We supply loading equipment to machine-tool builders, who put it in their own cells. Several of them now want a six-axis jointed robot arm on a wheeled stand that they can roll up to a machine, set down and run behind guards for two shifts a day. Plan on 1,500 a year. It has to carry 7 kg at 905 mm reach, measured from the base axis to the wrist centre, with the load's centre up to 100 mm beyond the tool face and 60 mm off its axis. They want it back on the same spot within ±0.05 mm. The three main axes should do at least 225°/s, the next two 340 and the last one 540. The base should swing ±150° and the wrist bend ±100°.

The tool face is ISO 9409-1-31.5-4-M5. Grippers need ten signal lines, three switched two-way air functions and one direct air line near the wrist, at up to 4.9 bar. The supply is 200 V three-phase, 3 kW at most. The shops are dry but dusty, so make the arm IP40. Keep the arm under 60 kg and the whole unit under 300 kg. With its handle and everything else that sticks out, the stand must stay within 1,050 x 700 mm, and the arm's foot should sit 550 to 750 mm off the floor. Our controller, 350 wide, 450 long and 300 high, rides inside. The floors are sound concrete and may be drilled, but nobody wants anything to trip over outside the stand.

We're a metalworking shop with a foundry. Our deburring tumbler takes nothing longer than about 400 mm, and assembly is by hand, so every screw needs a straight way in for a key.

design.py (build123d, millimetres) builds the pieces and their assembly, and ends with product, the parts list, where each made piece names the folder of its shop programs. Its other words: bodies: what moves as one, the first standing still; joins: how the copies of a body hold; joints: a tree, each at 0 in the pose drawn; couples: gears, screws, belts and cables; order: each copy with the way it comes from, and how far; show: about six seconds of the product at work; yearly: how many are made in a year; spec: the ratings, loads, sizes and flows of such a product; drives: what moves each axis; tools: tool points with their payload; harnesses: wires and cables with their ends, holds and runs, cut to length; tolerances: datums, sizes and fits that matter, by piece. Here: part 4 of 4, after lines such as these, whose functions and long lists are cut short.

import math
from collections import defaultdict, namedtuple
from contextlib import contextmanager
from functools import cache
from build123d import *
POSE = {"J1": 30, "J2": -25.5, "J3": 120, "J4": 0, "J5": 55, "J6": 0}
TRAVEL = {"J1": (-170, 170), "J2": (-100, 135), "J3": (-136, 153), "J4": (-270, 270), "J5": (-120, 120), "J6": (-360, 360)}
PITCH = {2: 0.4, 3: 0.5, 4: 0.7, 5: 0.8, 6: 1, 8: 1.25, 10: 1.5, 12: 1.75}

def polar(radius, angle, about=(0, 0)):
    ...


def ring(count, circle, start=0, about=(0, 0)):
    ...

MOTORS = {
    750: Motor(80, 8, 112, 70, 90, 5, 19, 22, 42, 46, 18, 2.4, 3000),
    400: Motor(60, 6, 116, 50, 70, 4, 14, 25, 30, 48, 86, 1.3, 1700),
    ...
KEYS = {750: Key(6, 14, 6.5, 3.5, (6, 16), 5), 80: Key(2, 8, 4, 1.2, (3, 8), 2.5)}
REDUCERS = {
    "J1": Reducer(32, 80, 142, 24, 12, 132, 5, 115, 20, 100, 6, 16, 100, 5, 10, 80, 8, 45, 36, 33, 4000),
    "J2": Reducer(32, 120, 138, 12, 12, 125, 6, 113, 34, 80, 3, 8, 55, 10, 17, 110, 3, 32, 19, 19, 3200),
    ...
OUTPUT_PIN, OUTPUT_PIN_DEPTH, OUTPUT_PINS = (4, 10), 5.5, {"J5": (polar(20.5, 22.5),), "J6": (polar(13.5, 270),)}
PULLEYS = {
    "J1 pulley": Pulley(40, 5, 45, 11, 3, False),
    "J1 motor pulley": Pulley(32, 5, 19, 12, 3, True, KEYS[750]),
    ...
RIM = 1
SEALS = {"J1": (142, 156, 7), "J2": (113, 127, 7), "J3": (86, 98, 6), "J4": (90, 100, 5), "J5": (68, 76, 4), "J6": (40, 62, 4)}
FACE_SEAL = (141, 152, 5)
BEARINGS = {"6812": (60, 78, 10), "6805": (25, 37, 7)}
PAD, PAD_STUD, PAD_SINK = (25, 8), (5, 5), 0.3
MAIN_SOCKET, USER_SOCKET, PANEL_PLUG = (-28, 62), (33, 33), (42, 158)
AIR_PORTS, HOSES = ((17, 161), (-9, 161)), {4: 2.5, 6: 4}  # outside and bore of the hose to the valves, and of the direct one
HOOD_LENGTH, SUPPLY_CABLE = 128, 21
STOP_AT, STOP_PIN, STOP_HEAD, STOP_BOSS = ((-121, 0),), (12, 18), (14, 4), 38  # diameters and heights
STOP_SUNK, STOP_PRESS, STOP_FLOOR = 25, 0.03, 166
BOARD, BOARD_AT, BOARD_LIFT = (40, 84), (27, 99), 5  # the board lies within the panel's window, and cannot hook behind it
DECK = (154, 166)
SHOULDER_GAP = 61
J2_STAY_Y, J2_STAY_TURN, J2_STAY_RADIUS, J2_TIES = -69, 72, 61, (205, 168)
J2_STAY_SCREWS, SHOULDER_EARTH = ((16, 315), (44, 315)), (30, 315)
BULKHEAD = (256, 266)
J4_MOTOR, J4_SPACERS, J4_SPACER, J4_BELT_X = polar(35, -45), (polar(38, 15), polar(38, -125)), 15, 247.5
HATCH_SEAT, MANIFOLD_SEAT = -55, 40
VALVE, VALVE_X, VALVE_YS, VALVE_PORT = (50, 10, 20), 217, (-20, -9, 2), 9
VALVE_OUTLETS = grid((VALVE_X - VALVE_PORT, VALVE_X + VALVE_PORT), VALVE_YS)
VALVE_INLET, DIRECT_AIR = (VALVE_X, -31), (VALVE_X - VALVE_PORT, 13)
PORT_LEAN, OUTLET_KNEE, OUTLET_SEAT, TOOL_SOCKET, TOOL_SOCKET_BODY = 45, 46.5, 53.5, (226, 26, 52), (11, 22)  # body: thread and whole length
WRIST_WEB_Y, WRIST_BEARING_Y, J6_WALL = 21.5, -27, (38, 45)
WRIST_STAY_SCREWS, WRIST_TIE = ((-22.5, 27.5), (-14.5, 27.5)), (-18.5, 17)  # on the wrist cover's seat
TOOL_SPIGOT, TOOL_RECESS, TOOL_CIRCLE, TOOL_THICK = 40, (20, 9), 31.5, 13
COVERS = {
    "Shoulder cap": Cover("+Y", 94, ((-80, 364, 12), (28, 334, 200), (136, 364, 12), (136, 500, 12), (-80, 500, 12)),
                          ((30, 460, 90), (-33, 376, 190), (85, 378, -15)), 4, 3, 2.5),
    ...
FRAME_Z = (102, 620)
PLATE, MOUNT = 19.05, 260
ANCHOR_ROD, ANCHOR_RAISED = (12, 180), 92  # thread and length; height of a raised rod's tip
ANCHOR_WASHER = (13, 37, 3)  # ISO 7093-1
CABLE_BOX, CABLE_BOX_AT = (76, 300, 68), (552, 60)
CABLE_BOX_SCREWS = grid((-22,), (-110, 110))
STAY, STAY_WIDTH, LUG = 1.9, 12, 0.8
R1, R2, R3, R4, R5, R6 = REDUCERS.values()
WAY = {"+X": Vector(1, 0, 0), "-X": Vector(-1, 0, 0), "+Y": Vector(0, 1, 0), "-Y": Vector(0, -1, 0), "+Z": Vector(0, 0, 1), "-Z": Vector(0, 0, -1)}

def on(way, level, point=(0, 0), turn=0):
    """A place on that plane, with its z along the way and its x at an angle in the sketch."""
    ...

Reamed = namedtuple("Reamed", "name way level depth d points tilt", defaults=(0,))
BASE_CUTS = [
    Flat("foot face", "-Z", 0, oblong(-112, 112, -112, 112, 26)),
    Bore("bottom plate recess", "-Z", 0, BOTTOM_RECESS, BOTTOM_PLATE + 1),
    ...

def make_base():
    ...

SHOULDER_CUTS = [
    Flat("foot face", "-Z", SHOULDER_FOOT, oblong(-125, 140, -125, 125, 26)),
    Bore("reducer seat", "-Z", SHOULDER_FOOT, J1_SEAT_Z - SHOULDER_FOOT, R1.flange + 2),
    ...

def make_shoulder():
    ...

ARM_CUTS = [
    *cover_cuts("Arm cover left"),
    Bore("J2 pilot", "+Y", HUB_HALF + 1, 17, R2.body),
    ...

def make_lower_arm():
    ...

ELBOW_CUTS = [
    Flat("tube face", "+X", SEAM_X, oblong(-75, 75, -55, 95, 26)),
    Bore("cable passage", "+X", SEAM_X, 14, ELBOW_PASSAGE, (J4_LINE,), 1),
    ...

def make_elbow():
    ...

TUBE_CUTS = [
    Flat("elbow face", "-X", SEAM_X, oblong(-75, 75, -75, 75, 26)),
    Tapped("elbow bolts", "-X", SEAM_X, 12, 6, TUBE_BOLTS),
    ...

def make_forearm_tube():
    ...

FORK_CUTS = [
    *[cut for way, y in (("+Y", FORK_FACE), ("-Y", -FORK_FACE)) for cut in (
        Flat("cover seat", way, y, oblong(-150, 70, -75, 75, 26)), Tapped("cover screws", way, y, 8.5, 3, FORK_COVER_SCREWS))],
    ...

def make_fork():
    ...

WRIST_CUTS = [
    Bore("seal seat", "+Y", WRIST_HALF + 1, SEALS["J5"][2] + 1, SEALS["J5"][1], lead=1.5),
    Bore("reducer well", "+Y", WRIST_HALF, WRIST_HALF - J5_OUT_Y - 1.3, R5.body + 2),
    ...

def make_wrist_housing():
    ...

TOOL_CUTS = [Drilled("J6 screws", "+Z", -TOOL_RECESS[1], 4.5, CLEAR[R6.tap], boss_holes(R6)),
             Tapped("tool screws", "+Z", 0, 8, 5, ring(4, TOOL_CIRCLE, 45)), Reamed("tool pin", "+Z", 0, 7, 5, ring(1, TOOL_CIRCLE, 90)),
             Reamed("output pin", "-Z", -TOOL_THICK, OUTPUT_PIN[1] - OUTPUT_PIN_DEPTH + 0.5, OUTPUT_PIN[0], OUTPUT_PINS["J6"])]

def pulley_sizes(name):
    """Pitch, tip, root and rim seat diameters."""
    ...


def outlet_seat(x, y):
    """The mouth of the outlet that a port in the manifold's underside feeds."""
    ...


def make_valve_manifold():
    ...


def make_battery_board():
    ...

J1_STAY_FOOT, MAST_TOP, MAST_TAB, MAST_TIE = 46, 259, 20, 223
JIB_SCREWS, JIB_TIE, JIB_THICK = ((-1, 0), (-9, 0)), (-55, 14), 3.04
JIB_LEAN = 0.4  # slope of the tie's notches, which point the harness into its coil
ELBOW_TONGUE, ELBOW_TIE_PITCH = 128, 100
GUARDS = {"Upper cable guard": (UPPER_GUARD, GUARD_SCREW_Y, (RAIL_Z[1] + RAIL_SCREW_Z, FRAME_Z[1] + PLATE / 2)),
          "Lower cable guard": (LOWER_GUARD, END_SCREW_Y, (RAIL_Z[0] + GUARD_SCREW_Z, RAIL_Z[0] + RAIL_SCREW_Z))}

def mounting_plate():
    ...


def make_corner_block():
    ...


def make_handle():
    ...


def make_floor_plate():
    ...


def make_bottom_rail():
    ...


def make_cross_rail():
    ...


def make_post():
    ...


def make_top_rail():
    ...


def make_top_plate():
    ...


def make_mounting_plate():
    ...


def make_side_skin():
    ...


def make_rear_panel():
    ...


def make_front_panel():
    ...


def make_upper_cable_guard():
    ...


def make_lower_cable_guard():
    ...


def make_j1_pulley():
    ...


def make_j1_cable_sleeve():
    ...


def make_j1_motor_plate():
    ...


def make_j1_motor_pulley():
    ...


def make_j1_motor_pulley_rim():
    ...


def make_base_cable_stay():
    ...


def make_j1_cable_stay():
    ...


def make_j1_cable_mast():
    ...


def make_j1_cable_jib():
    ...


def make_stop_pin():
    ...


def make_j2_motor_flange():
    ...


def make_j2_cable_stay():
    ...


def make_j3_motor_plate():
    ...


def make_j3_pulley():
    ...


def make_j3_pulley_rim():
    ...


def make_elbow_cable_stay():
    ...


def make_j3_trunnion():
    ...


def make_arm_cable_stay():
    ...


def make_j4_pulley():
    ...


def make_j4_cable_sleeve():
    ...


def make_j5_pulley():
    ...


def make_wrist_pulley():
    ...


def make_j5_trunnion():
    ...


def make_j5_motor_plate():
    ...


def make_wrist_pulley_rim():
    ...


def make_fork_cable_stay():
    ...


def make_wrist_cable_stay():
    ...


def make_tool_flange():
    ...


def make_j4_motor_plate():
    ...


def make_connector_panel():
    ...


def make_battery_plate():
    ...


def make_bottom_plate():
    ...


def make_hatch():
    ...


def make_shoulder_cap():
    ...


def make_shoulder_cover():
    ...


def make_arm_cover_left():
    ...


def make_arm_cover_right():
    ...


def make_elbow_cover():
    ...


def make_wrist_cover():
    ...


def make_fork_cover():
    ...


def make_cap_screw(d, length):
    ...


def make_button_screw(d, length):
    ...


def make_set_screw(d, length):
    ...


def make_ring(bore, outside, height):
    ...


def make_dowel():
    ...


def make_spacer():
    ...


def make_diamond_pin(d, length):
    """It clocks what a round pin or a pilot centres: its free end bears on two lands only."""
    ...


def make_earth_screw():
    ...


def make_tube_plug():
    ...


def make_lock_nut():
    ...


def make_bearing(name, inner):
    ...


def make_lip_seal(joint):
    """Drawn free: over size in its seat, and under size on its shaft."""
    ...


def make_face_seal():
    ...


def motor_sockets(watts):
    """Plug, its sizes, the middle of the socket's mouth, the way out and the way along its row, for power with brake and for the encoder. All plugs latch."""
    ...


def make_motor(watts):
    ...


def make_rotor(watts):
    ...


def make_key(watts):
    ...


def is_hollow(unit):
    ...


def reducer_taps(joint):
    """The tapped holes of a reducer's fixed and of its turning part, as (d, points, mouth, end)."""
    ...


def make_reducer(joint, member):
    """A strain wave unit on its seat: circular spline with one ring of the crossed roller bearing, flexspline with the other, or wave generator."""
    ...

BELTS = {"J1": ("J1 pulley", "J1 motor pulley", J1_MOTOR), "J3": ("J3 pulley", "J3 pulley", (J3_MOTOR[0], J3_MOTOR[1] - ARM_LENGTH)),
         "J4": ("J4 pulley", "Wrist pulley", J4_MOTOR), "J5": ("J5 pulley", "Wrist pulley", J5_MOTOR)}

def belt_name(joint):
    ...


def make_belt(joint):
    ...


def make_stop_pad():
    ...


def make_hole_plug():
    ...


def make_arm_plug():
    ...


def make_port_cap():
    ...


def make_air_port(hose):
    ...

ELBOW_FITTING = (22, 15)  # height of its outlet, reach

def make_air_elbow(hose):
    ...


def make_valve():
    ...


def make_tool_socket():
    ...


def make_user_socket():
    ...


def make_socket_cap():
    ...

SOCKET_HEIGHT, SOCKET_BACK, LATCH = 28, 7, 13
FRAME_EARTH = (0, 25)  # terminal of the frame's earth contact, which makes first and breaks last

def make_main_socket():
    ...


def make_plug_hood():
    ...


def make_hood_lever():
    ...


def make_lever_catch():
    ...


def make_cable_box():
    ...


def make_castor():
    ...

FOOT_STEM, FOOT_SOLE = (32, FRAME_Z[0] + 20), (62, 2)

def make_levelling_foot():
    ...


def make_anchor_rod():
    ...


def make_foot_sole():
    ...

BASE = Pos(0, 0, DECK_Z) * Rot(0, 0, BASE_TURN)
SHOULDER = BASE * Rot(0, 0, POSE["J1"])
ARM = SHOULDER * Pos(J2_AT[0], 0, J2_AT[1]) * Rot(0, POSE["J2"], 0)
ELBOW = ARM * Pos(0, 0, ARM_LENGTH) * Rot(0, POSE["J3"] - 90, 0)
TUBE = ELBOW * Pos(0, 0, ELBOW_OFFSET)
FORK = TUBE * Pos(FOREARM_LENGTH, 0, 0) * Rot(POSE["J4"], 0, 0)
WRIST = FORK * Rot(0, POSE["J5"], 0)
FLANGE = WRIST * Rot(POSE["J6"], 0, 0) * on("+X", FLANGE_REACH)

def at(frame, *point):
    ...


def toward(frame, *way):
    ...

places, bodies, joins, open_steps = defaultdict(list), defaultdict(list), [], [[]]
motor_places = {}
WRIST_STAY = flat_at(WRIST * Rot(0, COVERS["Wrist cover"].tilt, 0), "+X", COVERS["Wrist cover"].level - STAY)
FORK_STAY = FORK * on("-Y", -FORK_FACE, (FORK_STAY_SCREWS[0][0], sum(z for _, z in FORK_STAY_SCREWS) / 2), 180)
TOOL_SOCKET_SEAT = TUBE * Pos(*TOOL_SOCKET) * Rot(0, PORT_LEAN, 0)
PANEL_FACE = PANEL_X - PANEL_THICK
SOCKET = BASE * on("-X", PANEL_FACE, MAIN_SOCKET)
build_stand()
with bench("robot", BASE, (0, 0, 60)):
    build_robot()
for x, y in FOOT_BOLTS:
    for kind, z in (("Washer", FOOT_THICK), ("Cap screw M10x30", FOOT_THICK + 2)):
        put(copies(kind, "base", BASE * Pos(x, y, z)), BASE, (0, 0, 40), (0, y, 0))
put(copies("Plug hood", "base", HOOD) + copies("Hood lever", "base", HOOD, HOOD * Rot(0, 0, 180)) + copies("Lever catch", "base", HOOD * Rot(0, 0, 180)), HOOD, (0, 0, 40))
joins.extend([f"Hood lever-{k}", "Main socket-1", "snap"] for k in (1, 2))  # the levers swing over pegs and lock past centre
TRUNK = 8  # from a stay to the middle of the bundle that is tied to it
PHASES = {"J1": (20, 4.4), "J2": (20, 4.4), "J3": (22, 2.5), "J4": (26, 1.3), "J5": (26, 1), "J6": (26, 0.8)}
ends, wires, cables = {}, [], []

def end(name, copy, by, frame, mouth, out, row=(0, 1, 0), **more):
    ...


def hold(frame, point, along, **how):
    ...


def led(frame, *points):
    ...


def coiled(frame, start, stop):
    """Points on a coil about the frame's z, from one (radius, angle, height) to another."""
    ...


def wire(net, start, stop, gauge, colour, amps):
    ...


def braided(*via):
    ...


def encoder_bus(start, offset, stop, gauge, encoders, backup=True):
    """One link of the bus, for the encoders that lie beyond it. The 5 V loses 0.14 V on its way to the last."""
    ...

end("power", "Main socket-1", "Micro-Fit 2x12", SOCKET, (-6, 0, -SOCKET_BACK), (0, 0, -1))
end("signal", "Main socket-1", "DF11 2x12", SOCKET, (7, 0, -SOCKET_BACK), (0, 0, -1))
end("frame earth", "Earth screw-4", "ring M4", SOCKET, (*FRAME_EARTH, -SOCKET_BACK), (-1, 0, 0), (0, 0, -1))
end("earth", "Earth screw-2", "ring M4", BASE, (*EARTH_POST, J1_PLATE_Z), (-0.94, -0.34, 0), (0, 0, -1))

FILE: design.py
end("shoulder earth", "Earth screw-3", "ring M4", SHOULDER, (SHOULDER_EARTH[0], J2_STAY_Y - STAY, SHOULDER_EARTH[1]), (-0.6, 0, 0.8), (0, -1, 0))
end("user in", "User socket-1", "DF11 2x5", BASE, (PANEL_FACE + 8, *USER_SOCKET), (1, 0, 0))
end("user out", "Tool socket-1", "solder", TOOL_SOCKET_SEAT, (0, 0, -TOOL_SOCKET_BODY[1]), (0, 0, -1),
    pins={str(k): at(TOOL_SOCKET_SEAT, *p, -TOOL_SOCKET_BODY[1]) for k, p in enumerate(ring(10, 7), 1)})
ends |= {"board in": {"board": "Battery board-1", "ref": "J1"}, "board out": {"board": "Battery board-1", "ref": "J2"}}
ends["tube earth"] = hold(TUBE, (180, -16, -30), (1, -0.4, 0), by="splice", body="elbow")
ends["wrist earth"] = hold(FORK, (-84, 10, 19), (0, 1, 0), by="splice", body="fork")
upstream = "board out", 0
for k, (joint, (gauge, amps)) in enumerate(PHASES.items()):
    watts, spot, case = motor_places[joint]
    for what, (plug, _, mouth, way, row) in zip(("power", "encoder"), motor_sockets(watts)):
        end(f"{joint} {what}", case, plug, spot, mouth, WAY[way], WAY[row])
    for pin, (phase, colour) in enumerate((("U", "red"), ("V", "white"), ("W", "black")), 1):
        wire(f"{joint}_{phase}", f"power.{4 * k + pin}", f"{joint} power.{pin}", gauge, colour, amps)
    wire("PE", f"power.{4 * k + 4}" if k < 3 else "tube earth.1" if joint == "J4" else "wrist earth.1", f"{joint} power.4", 20 if k < 3 else 22, "green-yellow", 0)
    for pin, pole in ((1, "+"), (2, "-")):
        wire(f"{joint}_BRAKE{pole}", f"signal.{2 * k + pin}", f"{joint} power.{4 + pin}", 26, "yellow", 0.3)
    encoder_bus(*upstream, f"{joint} encoder", {"J2": 20, "J3": 22}.get(joint, 24), 6 - k)
    upstream = f"{joint} encoder", 6
wire("PE", "frame earth.1", "earth.1", 16, "green-yellow", 0)
for start, stop in (("power.16", "tube earth.1"), ("power.20", "tube earth.1"), ("tube earth.1", "wrist earth.1")):
    wire("PE", start, stop, 20, "green-yellow", 0)
wire("PE", "power.24", "shoulder earth.1", 20, "green-yellow", 0)  # the one casting that carries no earthed motor
encoder_bus("signal", 19, "board in", 24, 6, backup=False)
for k, y in enumerate(VALVE_YS, 1):
    end(f"valve {k}", f"Valve-{k}", "JST PH 3", TUBE, (VALVE_X - VALVE[0] / 2, y, MANIFOLD_SEAT - VALVE[2] + 4.35), (-1, 0, 0), keyed="numbered sleeves")
    wire("VALVE_24V", f"valve {k - 1}.2" if k > 1 else "signal.19", f"valve {k}.2", 28, "brown", 0.05)
    for pin, coil in ((1, "A"), (3, "B")):
        wire(f"VALVE_{k}{coil}", f"signal.{11 + 2 * k + pin // 2}", f"valve {k}.{pin}", 28, "violet", 0.02)
cables.append({"kind": "10x0.08 screened PTFE robot cable", "d": 3.6, "from": "user in", "to": "user out",  # its screen ends on the sockets' shells
               "cores": [[f"USER_{pin}", str(pin), str(pin), "grey", 0.1] for pin in range(1, 11)]})
for k, (hose, port, outlet) in enumerate(zip(HOSES, AIR_PORTS, (VALVE_INLET, DIRECT_AIR)), 1):
    cables.append({"kind": f"PU hose {hose}x{HOSES[hose]}", "d": hose, "from": f"air {k} in", "to": f"air {k} out"})
    end(f"air {k} in", f"Air port {hose} mm-1", "fitting", BASE, (PANEL_FACE + 14, *port), (1, 0, 0))
    end(f"air {k} out", f"Air elbow {hose} mm-1", "fitting", TUBE, (outlet[0] - ELBOW_FITTING[1], outlet[1], MANIFOLD_SEAT - ELBOW_FITTING[0]), (-1, 0, 0))

J2_RING, ARM_STAY = places["J2 cable stay"][0], places["Arm cable stay"][0]
holds = {
    "upper": hold(BASE, (-131, -28, 93), (0, -0.7, -0.7)),
    "lower": hold(BASE, (-122, -4, 36), (0, -1, 0)),
    "panel": hold(BASE, (-98, -49, 47), (1, 0, 0)),
    "J1 motor": hold(BASE, (-57.3, -49, 52 - TRUNK), (1, 0, 0), tie="Base cable stay-1"),
    "J1": hold(BASE, (0, 0, 104), (0, 0, 1), tie="J1 cable stay-1"),
    "mast": hold(BASE, (0, 0, MAST_TIE), (-0.15, -0.15, 1), tie="J1 cable mast-1"),
    "jib": hold(BASE, (*JIB_TIE, MAST_TOP - TRUNK), (JIB_LEAN, 1, 0), tie="J1 cable jib-1"),
    **{name: hold(J2_RING, (*polar(J2_STAY_RADIUS, angle), STAY + TRUNK), (*polar(1, angle - 90), 0), tie="J2 cable stay-1")
       for name, angle in zip(("cheek", "ring"), J2_TIES)},
    "arm low": hold(ARM_STAY, (159.2, 0, -8.2), (-0.93, 0, 0.37), tie="Arm cable stay-1"),
    "motors": hold(ARM, (-50, -36, 196), (0, 0.8, -0.6)),
    "J2 motor": hold(ARM, (0, 27, 96), (0.05, -0.6, -0.8)),
    "arm high": hold(ARM_STAY, (100, 0, STAY + TRUNK), (-1, 0, 0), tie="Arm cable stay-1"),
    "J4": hold(TUBE, (90.1 - ELBOW_TIE_PITCH, 16.2, 0), (-1, 0, 0), tie="Elbow cable stay-1"),
    "elbow": hold(TUBE, (90.1, 11.2 - TRUNK, 0), (1, 0, 0), tie="Elbow cable stay-1"),
    "valves": hold(TUBE, (150, -11, 16), (0.9, 0, 0.44)),
    "J4 motor": hold(TUBE, (155, -3, -25), (1, 0, 0)),
    "fork": hold(FORK_STAY, (37, 0, -8), (-0.77, 0, 0.64), tie="Fork cable stay-1"),
    "J5 motor": hold(FORK, (-86, -10, 7), (-0.4, 0.9, 0)),
    "wrist": hold(WRIST_STAY, (*polar(3.5, -45, WRIST_TIE), STAY + 2.8), (1, 0.7, -0.3), tie="Wrist cable stay-1"),
}

runs = [
    ["power", 50, "panel"], ["signal", 60, "panel"], ["upper", 67, "panel"], ["lower", 57, "panel"],
    ["user in", 51, "lower"], ["board in", 100, *led(BASE, (-118, 40, 62), (-116, 36, 42)), "lower"],
    ["board out", 134, *led(BASE, (-118, 42, 132), (-117, 30, 112)), "upper"], ["J1 power", 50, "upper"], ["J1 encoder", 33, "upper"],
    ["air 1 in", 106, *led(BASE, (-118, 0, 152), (-124, -18, 125)), "upper"], ["air 2 in", 91, *led(BASE, (-120, -20, 146)), "upper"],
    ["frame earth", 62, "panel"], ["J1 motor", 125, *led(BASE, (-32, -66, 85)), "earth"],
    ["panel", 41, "J1 motor"], braided("J1 motor", 120, *led(BASE, (-16, -32, 50)), "J1"),
    braided("J1", 120, "mast"), braided("mast", 112, *led(BASE, (-18, -22, 247), (-48, -22, 251)), "jib"),
    braided("jib", 1100, *coiled(SHOULDER, (56, 95, 248), (62, -740, 232)), *led(SHOULDER, (48, -66, 238), (10, -78, 258), (-20, -80, 305)), "cheek"),
    braided("cheek", 40, "ring"),
    ["cheek", 150, *led(SHOULDER, (-28, -92, 400), (-28, -97, 375), (-5, -84, 352)), "shoulder earth"],
    braided("ring", 1080, *coiled(ARM * on("-Y", 0), (60, 90, 80), (60, -530, 5)), *led(ARM, (-50, -5, 70), (-15, -25, 140)), "arm low"),
    braided("arm low", 63, "arm high"),
    ["arm low", 95, *led(ARM, (-12, -70, 212), (-36, -58, 212)), "motors"],
    ["motors", 149, *led(ARM, (-42, 8, 170), (-16, 34, 134)), "J2 motor"], ["J2 motor", 50, "J2 power"], ["J2 motor", 55, "J2 encoder"],
    ["motors", 35, "J3 power"], ["motors", 45, "J3 encoder"],
    braided("arm high", 368, *led(ARM, (-12, -84, 310), (-28, -85, 370), (-16, -87, 420), (-2, -68, 443)), *led(ELBOW, (10, -35, 5), (45, -8, 18)), "elbow"),
    ["elbow", 150, *led(TUBE, (106, 8, -8), (96, 16, -18), (50, 17, -8)), "J4"],
    ["elbow", 65, "valves"], ["valves", 45, "valve 1"], ["valves", 42, "valve 2"], ["valves", 45, "valve 3"], ["elbow", 150, "user out"],
    ["elbow", 136, "air 1 out"], ["elbow", 122, "air 2 out"],
    ["elbow", 75, "J4 motor"], ["J4 motor", 28, "J4 power"], ["J4 motor", 33, "J4 encoder"], ["J4 motor", 30, "tube earth"],
    ["J4", 440, *led(TUBE, (-28, 14, 12), (-10, 10, 26), (100, 2, 16), (180, 0, 5), (240, 0, 0)), *led(FORK, (-120, 0, 1), (-102, -13, 11)), "fork"],
    ["fork", 65, *led(FORK, (-70, -45, 11), (-72, -40, 3), (-78, -22, 4)), "J5 motor"], ["J5 motor", 23, "J5 power"], ["J5 motor", 19, "J5 encoder"],
    ["J5 motor", 27, "wrist earth"],
    braided("fork", 136, *led(FORK, (-55, -49.5, 16), (-20, -51, 6), (-2, -41, 0)), *led(WRIST, (-4, -25, 3)), "wrist"),
    ["wrist", 18, "J6 power"], ["wrist", 55, *led(WRIST, (-28, -14, 20), (-36, -16, 6)), "J6 encoder"],
]
SUPPLY = Pos(*CABLE_BOX_AT, FRAME_Z[1] + PLATE + CABLE_BOX[2] / 2)
harnesses = [
    {"name": "Arm", "after": "@forearm", "ends": ends, "holds": holds, "runs": runs, "wires": wires, "cables": cables},
    {"name": "Supply cable",
     "ends": {"robot": {"on": "Main socket-1", "drawn": "Plug hood-1", "by": "heavy-duty", "at": at(SOCKET, 0, 0, HOOD_LENGTH), "out": toward(SOCKET, 0, 0, 1),
                        "fitted_in_place": True},
              "controller": {"by": "open", "at": at(SUPPLY, 0, CABLE_BOX[1] / 2 + 12, 0), "out": [0, -1, 0]}},
     "runs": [["robot", 745, [330, -173, 712], [410, -208, 674], [480, -205, 660], [535, -160, 666], at(SUPPLY, 0, -CABLE_BOX[1] / 2, 0), "controller"]],
     "cables": [{"kind": "black hybrid motor and encoder cable", "d": SUPPLY_CABLE, "from": "robot", "to": "controller", "amps": 4.4}]},
]


# ================================================================ what each piece is
WHITE, DARK, CHARCOAL, ZINC = "#f2f2ee paint", "#232326 paint", "#333336 paint", "zinc steel"
CAST, BAR, STEEL = "aluminium A356", "aluminium 6061-T6", "mild steel S235"
MADE = [
    (CAST, WHITE, ("Base", "Shoulder", "Lower arm", "Elbow", "Forearm tube", "Fork")),
    (CAST, DARK, ("Wrist housing",)),
    ("ABS", "#f2f2ee plastic", [name for name in COVERS if name != "Wrist cover"]),
    ("ABS", "#232326 plastic", ("Wrist cover",)),
    (BAR, "aluminium", ("J2 motor flange", "Valve manifold", *PULLEYS, *[name + " rim" for name, p in PULLEYS.items() if p.rims])),
    ("steel C45", "blackened steel", ("Tool flange", "J3 trunnion", "J5 trunnion")),
    ("alloy steel 42CrMo4", ZINC, ("Stop pin",)),
    ("acetal (POM)", "white plastic", ("J1 cable sleeve", "J4 cable sleeve")),
    (STEEL, ZINC, ("J1 motor plate", "J3 motor plate", "J4 motor plate", "J5 motor plate", "J1 cable stay", "J1 cable mast", "J1 cable jib",
                   "J2 cable stay", "Arm cable stay", "Elbow cable stay", "Fork cable stay", "Base cable stay", "Wrist cable stay", "Bottom plate")),
    (STEEL, CHARCOAL, ("Connector panel", "Battery plate", "Top rail", "Bottom rail", "Cross rail", "Post", "Corner block", "Floor plate", "Top plate", "Mounting plate")),
    (STEEL, DARK, ("Handle", *GUARDS)),
    ("aluminium 5052-H32", WHITE, ("Hatch",)),
    ("stainless steel 304", "stainless steel", ("Side skin", "Front panel", "Rear panel")),
    ("FR4", "green plastic", ("Battery board",)),
]
pieces = {name: {"folder": name.lower().replace(" ", "_"), "material": material, "finish": finish} for material, finish, names in MADE for name in names}


def thread(d, point, start, end, male=False, pitch=None):
    return {"male": male, "d": d, "pitch": pitch or PITCH[d], "from": [*point, start], "to": [*point, end]}


def buy(name, what, material, finish, grams, threads=()):
    pieces[name] = {"bought": what, "material": material, "finish": finish, "grams": grams} | ({"threads": threads} if threads else {})


for name in places:
    kind, _, size = name.rpartition(" ")
    if standard := {"Cap screw": "ISO4762", "Button screw": "ISO7380", "Set screw": "ISO4026"}.get(kind):
        pieces[name] = {"bought": f"{standard} {size}", "finish": ZINC}
pieces |= {"Dowel": {"bought": "ISO2338 6x12"}, "Washer": {"bought": "ISO7089 M10"}, "Lock nut": {"bought": "ISO4032 M12"}, "Standoff": {"bought": f"STANDOFF M3x{BOARD_LIFT}"},
           "Anchor rod": {"bought": "ROD M{}x{}".format(*ANCHOR_ROD), "finish": ZINC},
           "Bearing 6805 outer ring": {"bought": "BEARING 6805"}, "Bearing 6805 inner ring": {"bought": "BEARING 6805"}}
buy("Bearing 6812 outer ring", "sealed ball bearing 6812-2RS, 60 x 78 x 10", "bearing steel 100Cr6", "steel", 70)
buy("Bearing 6812 inner ring", "sealed ball bearing 6812-2RS, 60 x 78 x 10", "bearing steel 100Cr6", "steel", 35)
for watts, m in MOTORS.items():
    what = f"short built-in AC servo motor {watts} W 200 V, {watts / 314:.2f} N m, 6000 rpm, with 24 V spring brake {m.brake} N m and 17-bit absolute encoder"
    buy(f"Motor {watts} W", what, "steel", "black paint", 0.75 * m.grams)
    key = KEYS.get(watts)
    buy(f"Rotor {watts} W", what, "steel", "steel", 0.25 * m.grams, [thread(key.screw[0], (0, 0), m.reach, m.reach - key.screw[1])] if key else ())
    if key:
        buy(f"Key {key.size} mm", f"parallel key DIN 6885 A {key.size} x {key.size} x {key.length}", "steel C45", "steel", round(0.0072 * key.size ** 2 * key.length, 2))
for joint, u in REDUCERS.items():
    what = f"strain wave reducer size {u.size}, ratio {u.ratio}:1, {'hollow shaft, ' * is_hollow(u)}{'sealed, ' * (joint in BELTS)}with crossed roller output bearing"
    what += " and an input shaft in two ball bearings" * (joint in BELTS)
    shares = (0.4, 0.45, 0.15) if is_hollow(u) else (0.68, 0.22, 0.1)
    for member, share, taps in zip(("reducer", "flexspline", "wave generator"), shares, (*reducer_taps(joint), ())):
        buy(f"{joint} {member}", what, "steel", "steel", round(share * u.grams), [thread(d, p, mouth, end) for d, points, mouth, end in taps for p in points])
    buy(f"{joint} seal", "rotary shaft lip seal {} x {} x {}".format(*SEALS[joint]), "rubber NBR", "black rubber", round(SEALS[joint][1] * SEALS[joint][2] / 25))
for joint, grams in zip(BELTS, (11, 18, 3, 4)):
    buy(f"{joint} belt", belt_name(joint), "rubber", "black rubber", grams)
HOOD_NAME = "heavy-duty connector hood size 10B with levers, catch and M40 gland"
buy("J2 face seal", "axial lip seal {} x {} x {}".format(*FACE_SEAL), "rubber NBR", "black rubber", 10)
buy("Stop pad", "urethane buffer {} x {}, 90 Shore A, on a steel M{} stud".format(*PAD, PAD_STUD[0]), "rubber", "black rubber", 6, [thread(PAD_STUD[0], (0, 0), 0, -PAD_STUD[1], True)])
buy("Diamond pin", "hardened diamond locating pin 6 x 12", "steel", "steel", 2.1)
buy("Output pin", "hardened diamond locating pin {} x {}".format(*OUTPUT_PIN), "steel", "steel", 0.9)
buy("Earth screw", "earth stud screw M4x8 with captive serrated lock washer", "steel", ZINC, 1.9, [thread(4, (0, 0), 0, -8, True)])
buy("Gallery plug", "blanking plug M6 x 6, coated with thread sealant, 1 MPa", "brass", "brass", 1.2, [thread(6, (0, 0), 0, -6, True)])
buy("Tube plug", "push-in end cap for 28 x 2 tube", "TPE", "black plastic", 3.5)
buy("Spacer", f"hexagon spacer M4 x {J4_SPACER}, male and female", "steel", ZINC, 5, [thread(4, (0, 0), 0, -8, True), thread(4, (0, 0), J4_SPACER, J4_SPACER - 9)])
buy("Hole plug", "push-in blanking plug for a 20 mm hole", "TPE", "black plastic", 2)
buy("Arm plug", "push-in blanking plug with a square head, for a 20 mm hole", "TPE", "black plastic", 3)
buy("Port cap", "flanged blanking cap for the hole of an optional network port", "PA6", "black plastic", 5)
for hose in HOSES:
    buy(f"Air port {hose} mm", f"bulkhead air coupling M10x1 for {hose} mm hose, 1 MPa", "brass", "brass", 20, [thread(10, (0, 0), 0, -5, True, 1)])
    buy(f"Air elbow {hose} mm", f"long swivel push-in air elbow M5 with gasket, for {hose} mm hose, 1 MPa", "brass", "chrome", 8, [thread(5, (0, 0), 0, -3.5, True)])
buy("Valve", "5/2 double-solenoid air valve, 10 mm, 24 V 0.4 W, 0.7 MPa, with gasket and silencers", "aluminium", "light grey plastic", 35)
buy("Tool socket", "round 10-pin panel socket M12x1", "brass", "chrome", 12, [thread(12, (0, 0), 0, -TOOL_SOCKET_BODY[0], True, 1)])
buy("User socket", "round 10-pin flange socket, shell 20, with a header on its back", "aluminium", "black paint", 40)
buy("Socket cap", "push-on dust cap for shell 20", "TPE", "#a8262e plastic", 10)
buy("Main socket", "heavy-duty bulkhead socket size 10B, 24 power contacts 600 V 10 A, 24 signal contacts and a leading earth", "aluminium", "#cfc4bc paint", 190,
    [thread(4, FRAME_EARTH, -SOCKET_BACK, 9 - SOCKET_BACK)])
buy("Plug hood", HOOD_NAME, "aluminium", "#cfc4bc paint", 320)
buy("Hood lever", HOOD_NAME, "PA6", "black plastic", 10)
buy("Lever catch", HOOD_NAME, "PA6", "#e8c63a plastic", 1)
buy("Cable box", "sheet steel cable entry box 300 x 76 x 68 with grommets", "steel", CHARCOAL, 1200, [thread(6, p, 0, 8) for p in CABLE_BOX_SCREWS])
buy("Castor", "plate castor with 80 mm wheel, 150 kg", "steel", "black paint", 750)
FOOT_NAME = "solid steel levelling foot M12 x 100 with 64 mm pad and non-slip rubber sole, 2000 kg"
buy("Levelling foot", FOOT_NAME, "steel", ZINC, 400, [thread(12, (0, 0), *FOOT_STEM, True)])
buy("Foot sole", FOOT_NAME, "rubber NBR", "black rubber", 8)
buy("Anchor washer", "large washer to ISO 7093-1, {} x {} x {}".format(*ANCHOR_WASHER), "steel", ZINC, 22)

LINKS = ("base", "shoulder", "lower arm", "elbow", "fork", "wrist", "flange")
AXES = {"J1": BASE * Pos(0, 0, DECK[1] + R1.long), "J2": ARM * on("+Y", SHOULDER_GAP), "J3": ELBOW * on("+Y", 0), "J4": TUBE * on("+X", BULKHEAD[1] + R4.long),
        "J5": FORK * on("+Y", 0), "J6": WRIST * on("+X", J6_WALL[1] + R6.thick)}
# At the joint: rated and peak N m, within the reducer's rating and within motor x ratio x 0.7; degrees a second.
RATINGS = {"J1": (150, 300, 285), "J2": (178, 450, 252.5), "J3": (87, 200, 303), "J4": (26, 60, 378.75), "J5": (17.5, 40, 378.75), "J6": (7, 18, 606)}
joints, couples, drives = [], [], []


def hinge(name, on_body, moves, frame):
    return {"name": name, "type": "hinge", "on": on_body, "moves": moves, "at": at(frame, 0, 0, 0), "axis": toward(frame, 0, 0, 1)}


def pulley_of(body):
    return next(name for name in bodies[body] if name.rpartition("-")[0] in PULLEYS)


for k, (joint, frame) in enumerate(AXES.items()):
    u, (_, motor, case), gear = REDUCERS[joint], motor_places[joint], places[f"{joint} reducer"][0]
    carrier = next(body for body in LINKS if case in bodies[body])
    joints.append(hinge(joint, LINKS[k], LINKS[k + 1], frame) | {"range": [end - POSE[joint] for end in TRAVEL[joint]]})
    joints.append(hinge(f"{joint} rotor", carrier, f"{joint} rotor", motor))
    wave = f"{joint} input" if joint in BELTS else f"{joint} rotor"
    couples.append({"follows": wave, "drive": joint, "ratio": -u.ratio if carrier == LINKS[k] else u.ratio,
                    "between": [f"{joint} wave generator-1", f"{joint} flexspline-1"], "unit": True})
    if joint in BELTS:
        joints.append(hinge(wave, carrier, wave, gear) | {"axis": toward(frame, 0, 0, 1)})
        couples.append({"follows": f"{joint} rotor", "drive": wave, "between": [pulley_of(f"{joint} rotor"), pulley_of(wave)], "belt": f"{joint} belt-1"})
    drives.append(dict(zip(("rated", "peak", "speed"), RATINGS[joint]), joint=joint, by=[case, case.replace("Motor", "Rotor")], brake=True))


def close_bores(cuts):
    """The bores that centre a reducer, motor, trunnion, bearing, seal or pin. Seal seats are to ISO 6194."""
    seats = {"bearing seat": "JS7", "seal seat": "H8"}
    return [{"at": at(on(c.way, c.level, p), 0, 0, -0.6 * c.depth), "d": c.d, "size": seats.get(c.name, "H7"), "ra": 1.6,
             "position": 0.1 if c.name == "seal seat" else 0.04 if c.name.endswith("pins") else 0.05 if c.d <= 100 else 0.08}
            for c in cuts if isinstance(c, Reamed) or "pilot" in c.name or c.name in seats for p in c.points]


tolerances = {name: {"general": "ISO 2768-mK", "features": close_bores(cuts)}
              for name, cuts in (("Base", BASE_CUTS), ("Shoulder", SHOULDER_CUTS), ("Lower arm", ARM_CUTS), ("Elbow", ELBOW_CUTS),
                                 ("Forearm tube", TUBE_CUTS), ("Fork", FORK_CUTS), ("Wrist housing", WRIST_CUTS), ("Mounting plate", mounting_plate().cuts))}
for name, p in PULLEYS.items():
    if p.rims:
        tolerances[name] = {"features": [{"at": [(pulley_sizes(name)[3] + 0.05) / 2, 0, side * (p.width / 2 - 0.6)], "size": "js7"} for side in (-1, 1)]}
        tolerances[name + " rim"] = {"features": [{"at": [0, 0, RIM / 2], "size": "JS7"}]}
tolerances["Stop pin"] = {"features": [{"at": [(STOP_PIN[0] + STOP_PRESS) / 2, 0, -STOP_SUNK / 2], "size": "js6", "ra": 0.8}]}
tolerances["J5 trunnion"] = {"features": [{"at": [BEARINGS["6805"][0] / 2, 0, 12], "size": "js6"}]}
tolerances["Tool flange"] = {"general": "ISO 2768-fH", "features": [{"at": [TOOL_SPIGOT / 2, 0, -4], "size": "h8", "ra": 0.8}, {"at": [0, 0, -4], "d": TOOL_RECESS[0], "size": "H7"},
                                                                    {"at": [0, TOOL_CIRCLE / 2, -4], "size": "H7", "position": 0.05},
                                                                    {"at": [0, 0, -TOOL_THICK - 1], "d": R6.boss, "size": "H7"}, *close_bores(TOOL_CUTS[-1:])]}


# Panel to the first valve, that valve to its outlet, and the direct line.
AIR_WAYS = ((at(places["Air port 4 mm"][0], 0, 0, 20), at(TUBE, VALVE_X, VALVE_YS[0], MANIFOLD_SEAT - 2)),
            (at(TUBE, *VALVE_OUTLETS[0], MANIFOLD_SEAT - 2), at(TUBE * Pos(*outlet_seat(*VALVE_OUTLETS[0])) * Rot(0, PORT_LEAN, 0), 0, 0, -2)),
            (at(places["Air port 6 mm"][0], 0, 0, 20), at(TUBE * Pos(*outlet_seat(*DIRECT_AIR)) * Rot(0, PORT_LEAN, 0), 0, 0, -2)))


def move(seconds, *angles):
    return {"move": {joint: angle - POSE[joint] for joint, angle in zip(POSE, angles)}, "seconds": seconds}


if __name__ == "__main__":
    def placed(name, piece):
        return [place * piece for place in places[name]]

    assembly = Compound(children=[
        *placed("Floor plate", make_floor_plate()),  # Floor plate
        *placed("Bottom rail", make_bottom_rail()),  # Bottom rail
        *placed("Cross rail", make_cross_rail()),  # Cross rail
        *placed("Corner block", make_corner_block()),  # Corner block
        *placed("Post", make_post()),  # Post
        *placed("Top rail", make_top_rail()),  # Top rail
        *placed("Handle", make_handle()),  # Handle
        *placed("Top plate", make_top_plate()),  # Top plate
        *placed("Mounting plate", make_mounting_plate()),  # Mounting plate
        *placed("Side skin", make_side_skin()),  # Side skin
        *placed("Rear panel", make_rear_panel()),  # Rear panel
        *placed("Front panel", make_front_panel()),  # Front panel
        *placed("Upper cable guard", make_upper_cable_guard()),  # Upper cable guard
        *placed("Lower cable guard", make_lower_cable_guard()),  # Lower cable guard
        *placed("Base", make_base()),  # Base
        *placed("J1 pulley", make_j1_pulley()),  # J1 pulley
        *placed("J1 cable sleeve", make_j1_cable_sleeve()),  # J1 cable sleeve
        *placed("Shoulder", make_shoulder()),  # Shoulder
        *placed("J1 motor plate", make_j1_motor_plate()),  # J1 motor plate
        *placed("J1 motor pulley", make_j1_motor_pulley()),  # J1 motor pulley
        *placed("J1 motor pulley rim", make_j1_motor_pulley_rim()),  # J1 motor pulley rim
        *placed("J1 cable stay", make_j1_cable_stay()),  # J1 cable stay
        *placed("J1 cable mast", make_j1_cable_mast()),  # J1 cable mast
        *placed("J1 cable jib", make_j1_cable_jib()),  # J1 cable jib
        *placed("Base cable stay", make_base_cable_stay()),  # Base cable stay
        *placed("Stop pin", make_stop_pin()),  # Stop pin
        *placed("Lower arm", make_lower_arm()),  # Lower arm
        *placed("J2 motor flange", make_j2_motor_flange()),  # J2 motor flange
        *placed("J2 cable stay", make_j2_cable_stay()),  # J2 cable stay
        *placed("J3 motor plate", make_j3_motor_plate()),  # J3 motor plate
        *placed("J3 pulley", make_j3_pulley()),  # J3 pulley
        *placed("J3 pulley rim", make_j3_pulley_rim()),  # J3 pulley rim
        *placed("Elbow", make_elbow()),  # Elbow
        *placed("Elbow cable stay", make_elbow_cable_stay()),  # Elbow cable stay
        *placed("J3 trunnion", make_j3_trunnion()),  # J3 trunnion
        *placed("Arm cable stay", make_arm_cable_stay()),  # Arm cable stay
        *placed("Forearm tube", make_forearm_tube()),  # Forearm tube
        *placed("J4 pulley", make_j4_pulley()),  # J4 pulley
        *placed("J4 cable sleeve", make_j4_cable_sleeve()),  # J4 cable sleeve
        *placed("Fork", make_fork()),  # Fork
        *placed("Wrist housing", make_wrist_housing()),  # Wrist housing
        *placed("J5 pulley", make_j5_pulley()),  # J5 pulley
        *placed("Wrist pulley", make_wrist_pulley()),  # Wrist pulley
        *placed("J5 trunnion", make_j5_trunnion()),  # J5 trunnion
        *placed("J5 motor plate", make_j5_motor_plate()),  # J5 motor plate
        *placed("Wrist pulley rim", make_wrist_pulley_rim()),  # Wrist pulley rim
        *placed("Fork cable stay", make_fork_cable_stay()),  # Fork cable stay
        *placed("Wrist cable stay", make_wrist_cable_stay()),  # Wrist cable stay
        *placed("Tool flange", make_tool_flange()),  # Tool flange
        *placed("J4 motor plate", make_j4_motor_plate()),  # J4 motor plate
        *placed("Valve manifold", make_valve_manifold()),  # Valve manifold
        *placed("Connector panel", make_connector_panel()),  # Connector panel
        *placed("Battery plate", make_battery_plate()),  # Battery plate
        *placed("Battery board", make_battery_board()),  # Battery board
        *placed("Bottom plate", make_bottom_plate()),  # Bottom plate
        *placed("Hatch", make_hatch()),  # Hatch
        *placed("Shoulder cap", make_shoulder_cap()),  # Shoulder cap
        *placed("Shoulder cover", make_shoulder_cover()),  # Shoulder cover
        *placed("Arm cover left", make_arm_cover_left()),  # Arm cover left
        *placed("Arm cover right", make_arm_cover_right()),  # Arm cover right
        *placed("Elbow cover", make_elbow_cover()),  # Elbow cover
        *placed("Wrist cover", make_wrist_cover()),  # Wrist cover
        *placed("Fork cover", make_fork_cover()),  # Fork cover
        *placed("Tube plug", make_tube_plug()),  # Tube plug
        *placed("Castor", make_castor()),  # Castor
        *placed("Levelling foot", make_levelling_foot()),  # Levelling foot
        *placed("Foot sole", make_foot_sole()),  # Foot sole
        *placed("Lock nut", make_lock_nut()),  # Lock nut
        *placed("Anchor rod", make_anchor_rod()),  # Anchor rod
        *placed("Anchor washer", make_ring(*ANCHOR_WASHER)),  # Anchor washer
        *placed("Cable box", make_cable_box()),  # Cable box
        *placed("Dowel", make_dowel()),  # Dowel
        *placed("Output pin", make_diamond_pin(*OUTPUT_PIN)),  # Output pin
        *placed("Diamond pin", make_diamond_pin(6, 12)),  # Diamond pin
        *placed("J1 seal", make_lip_seal("J1")),  # J1 seal
        *placed("J1 reducer", make_reducer("J1", "fixed")),  # J1 reducer
        *placed("J1 flexspline", make_reducer("J1", "output")),  # J1 flexspline
        *placed("J1 wave generator", make_reducer("J1", "wave")),  # J1 wave generator
        *placed("J2 seal", make_lip_seal("J2")),  # J2 seal
        *placed("Motor 750 W", make_motor(750)),  # Motor 750 W
        *placed("Rotor 750 W", make_rotor(750)),  # Rotor 750 W
        *placed("Key 6 mm", make_key(750)),  # Key 6 mm
        *placed("Earth screw", make_earth_screw()),  # Earth screw
        *placed("J1 belt", make_belt("J1")),  # J1 belt
        *placed("Stop pad", make_stop_pad()),  # Stop pad
        *placed("J2 face seal", make_face_seal()),  # J2 face seal
        *placed("Arm plug", make_arm_plug()),  # Arm plug
        *placed("Hole plug", make_hole_plug()),  # Hole plug
        *placed("J2 reducer", make_reducer("J2", "fixed")),  # J2 reducer
        *placed("J2 flexspline", make_reducer("J2", "output")),  # J2 flexspline
        *placed("J2 wave generator", make_reducer("J2", "wave")),  # J2 wave generator
        *placed("Motor 400 W", make_motor(400)),  # Motor 400 W
        *placed("Rotor 400 W", make_rotor(400)),  # Rotor 400 W
        *placed("J3 seal", make_lip_seal("J3")),  # J3 seal
        *placed("Bearing 6812 outer ring", make_bearing("6812", False)),  # Bearing 6812 outer ring
        *placed("Bearing 6812 inner ring", make_bearing("6812", True)),  # Bearing 6812 inner ring
        *placed("J3 reducer", make_reducer("J3", "fixed")),  # J3 reducer
        *placed("J3 flexspline", make_reducer("J3", "output")),  # J3 flexspline
        *placed("J3 wave generator", make_reducer("J3", "wave")),  # J3 wave generator
        *placed("J3 belt", make_belt("J3")),  # J3 belt
        *placed("J4 seal", make_lip_seal("J4")),  # J4 seal
        *placed("J4 reducer", make_reducer("J4", "fixed")),  # J4 reducer
        *placed("J4 flexspline", make_reducer("J4", "output")),  # J4 flexspline
        *placed("J4 wave generator", make_reducer("J4", "wave")),  # J4 wave generator
        *placed("J5 seal", make_lip_seal("J5")),  # J5 seal
        *placed("J5 reducer", make_reducer("J5", "fixed")),  # J5 reducer
        *placed("J5 flexspline", make_reducer("J5", "output")),  # J5 flexspline
        *placed("J5 wave generator", make_reducer("J5", "wave")),  # J5 wave generator
        *placed("Bearing 6805 outer ring", make_bearing("6805", False)),  # Bearing 6805 outer ring
        *placed("Bearing 6805 inner ring", make_bearing("6805", True)),  # Bearing 6805 inner ring
        *placed("Motor 100 W", make_motor(100)),  # Motor 100 W
        *placed("Rotor 100 W", make_rotor(100)),  # Rotor 100 W
        *placed("J5 belt", make_belt("J5")),  # J5 belt
        *placed("Motor 80 W", make_motor(80)),  # Motor 80 W
        *placed("Rotor 80 W", make_rotor(80)),  # Rotor 80 W
        *placed("Key 2 mm", make_key(80)),  # Key 2 mm
        *placed("J6 reducer", make_reducer("J6", "fixed")),  # J6 reducer
        *placed("J6 flexspline", make_reducer("J6", "output")),  # J6 flexspline
        *placed("J6 wave generator", make_reducer("J6", "wave")),  # J6 wave generator
        *placed("J6 seal", make_lip_seal("J6")),  # J6 seal
        *placed("Motor 150 W", make_motor(150)),  # Motor 150 W
        *placed("Rotor 150 W", make_rotor(150)),  # Rotor 150 W
        *placed("J4 belt", make_belt("J4")),  # J4 belt
        *placed("Spacer", make_spacer()),  # Spacer
        *placed("Gallery plug", make_set_screw(6, 6)),  # Gallery plug
        *placed("Valve", make_valve()),  # Valve
        *placed("Air elbow 4 mm", make_air_elbow(4)),  # Air elbow 4 mm
        *placed("Air elbow 6 mm", make_air_elbow(6)),  # Air elbow 6 mm
        *placed("Tool socket", make_tool_socket()),  # Tool socket
        *placed("Main socket", make_main_socket()),  # Main socket
        *placed("User socket", make_user_socket()),  # User socket
        *placed("Socket cap", make_socket_cap()),  # Socket cap
        *placed("Air port 4 mm", make_air_port(4)),  # Air port 4 mm
        *placed("Air port 6 mm", make_air_port(6)),  # Air port 6 mm
        *placed("Port cap", make_port_cap()),  # Port cap
        *placed("Standoff", make_ring(3, 4.2, BOARD_LIFT)),  # Standoff
        *placed("Washer", make_ring(10.5, 20, 2)),  # Washer
        *placed("Plug hood", make_plug_hood()),  # Plug hood
        *placed("Hood lever", make_hood_lever()),  # Hood lever
        *placed("Lever catch", make_lever_catch()),  # Lever catch
        *placed("Button screw M3x10", make_button_screw(3, 10)),  # Button screw M3x10

        *placed("Button screw M3x6", make_button_screw(3, 6)),  # Button screw M3x6
        *placed("Button screw M3x8", make_button_screw(3, 8)),  # Button screw M3x8
        *placed("Button screw M4x10", make_button_screw(4, 10)),  # Button screw M4x10
        *placed("Button screw M4x8", make_button_screw(4, 8)),  # Button screw M4x8
        *placed("Button screw M5x10", make_button_screw(5, 10)),  # Button screw M5x10
        *placed("Button screw M5x6", make_button_screw(5, 6)),  # Button screw M5x6
        *placed("Button screw M5x8", make_button_screw(5, 8)),  # Button screw M5x8
        *placed("Cap screw M10x25", make_cap_screw(10, 25)),  # Cap screw M10x25
        *placed("Cap screw M10x30", make_cap_screw(10, 30)),  # Cap screw M10x30
        *placed("Cap screw M12x25", make_cap_screw(12, 25)),  # Cap screw M12x25
        *placed("Cap screw M2x25", make_cap_screw(2, 25)),  # Cap screw M2x25
        *placed("Cap screw M3x10", make_cap_screw(3, 10)),  # Cap screw M3x10
        *placed("Cap screw M3x16", make_cap_screw(3, 16)),  # Cap screw M3x16
        *placed("Cap screw M3x25", make_cap_screw(3, 25)),  # Cap screw M3x25
        *placed("Cap screw M3x8", make_cap_screw(3, 8)),  # Cap screw M3x8
        *placed("Cap screw M4x10", make_cap_screw(4, 10)),  # Cap screw M4x10
        *placed("Cap screw M4x8", make_cap_screw(4, 8)),  # Cap screw M4x8
        *placed("Cap screw M5x12", make_cap_screw(5, 12)),  # Cap screw M5x12
        *placed("Cap screw M5x14", make_cap_screw(5, 14)),  # Cap screw M5x14
        *placed("Cap screw M5x16", make_cap_screw(5, 16)),  # Cap screw M5x16
        *placed("Cap screw M5x20", make_cap_screw(5, 20)),  # Cap screw M5x20
        *placed("Cap screw M5x35", make_cap_screw(5, 35)),  # Cap screw M5x35
        *placed("Cap screw M6x16", make_cap_screw(6, 16)),  # Cap screw M6x16
        *placed("Cap screw M6x20", make_cap_screw(6, 20)),  # Cap screw M6x20
        *placed("Cap screw M6x25", make_cap_screw(6, 25)),  # Cap screw M6x25
        *placed("Cap screw M6x35", make_cap_screw(6, 35)),  # Cap screw M6x35
        *placed("Cap screw M8x20", make_cap_screw(8, 20)),  # Cap screw M8x20
        *placed("Set screw M2x4", make_set_screw(2, 4)),  # Set screw M2x4
        *placed("Set screw M3x6", make_set_screw(3, 6)),  # Set screw M3x6
    ])

product = {
    "name": "Six-axis industrial robot arm on a wheeled stand",
    "yearly": 1500,
    "pieces": pieces,
    "bodies": dict(bodies),
    "joins": joins,
    # The controller keeps the ranges; the user's program must keep the wrist off the base and the stand.
    "joints": joints,
    "couples": couples,
    "drives": drives,
    "tools": [{"on": "Tool flange-1", "at": at(FLANGE, 0, 0, 0), "payload_kg": 7}],
    "harnesses": harnesses,
    "order": open_steps[0],
    "show": [move(1.3, 95, 25, 85, 0, 70, 90), move(0.6, 95, 45, 85, 0, 50, 90), move(0.6, 95, 15, 80, 0, 85, 90), move(1.4, -80, 10, 70, 150, -60, -270),
             move(1, -80, 45, 85, 0, 50, -90), move(1.4, *POSE.values())],
    "tolerances": tolerances,
    "spec": {"grams": 51000 + 209000, "volts": 200, "watts": 3000, "ip": 40, "mates": [["Tool flange-1", f"PCD {TOOL_CIRCLE}"]],
             "flows": [{"of": "air", "bar": 4.9, "in": start, "out": stop, "bore": 2} for start, stop in AIR_WAYS]},
}
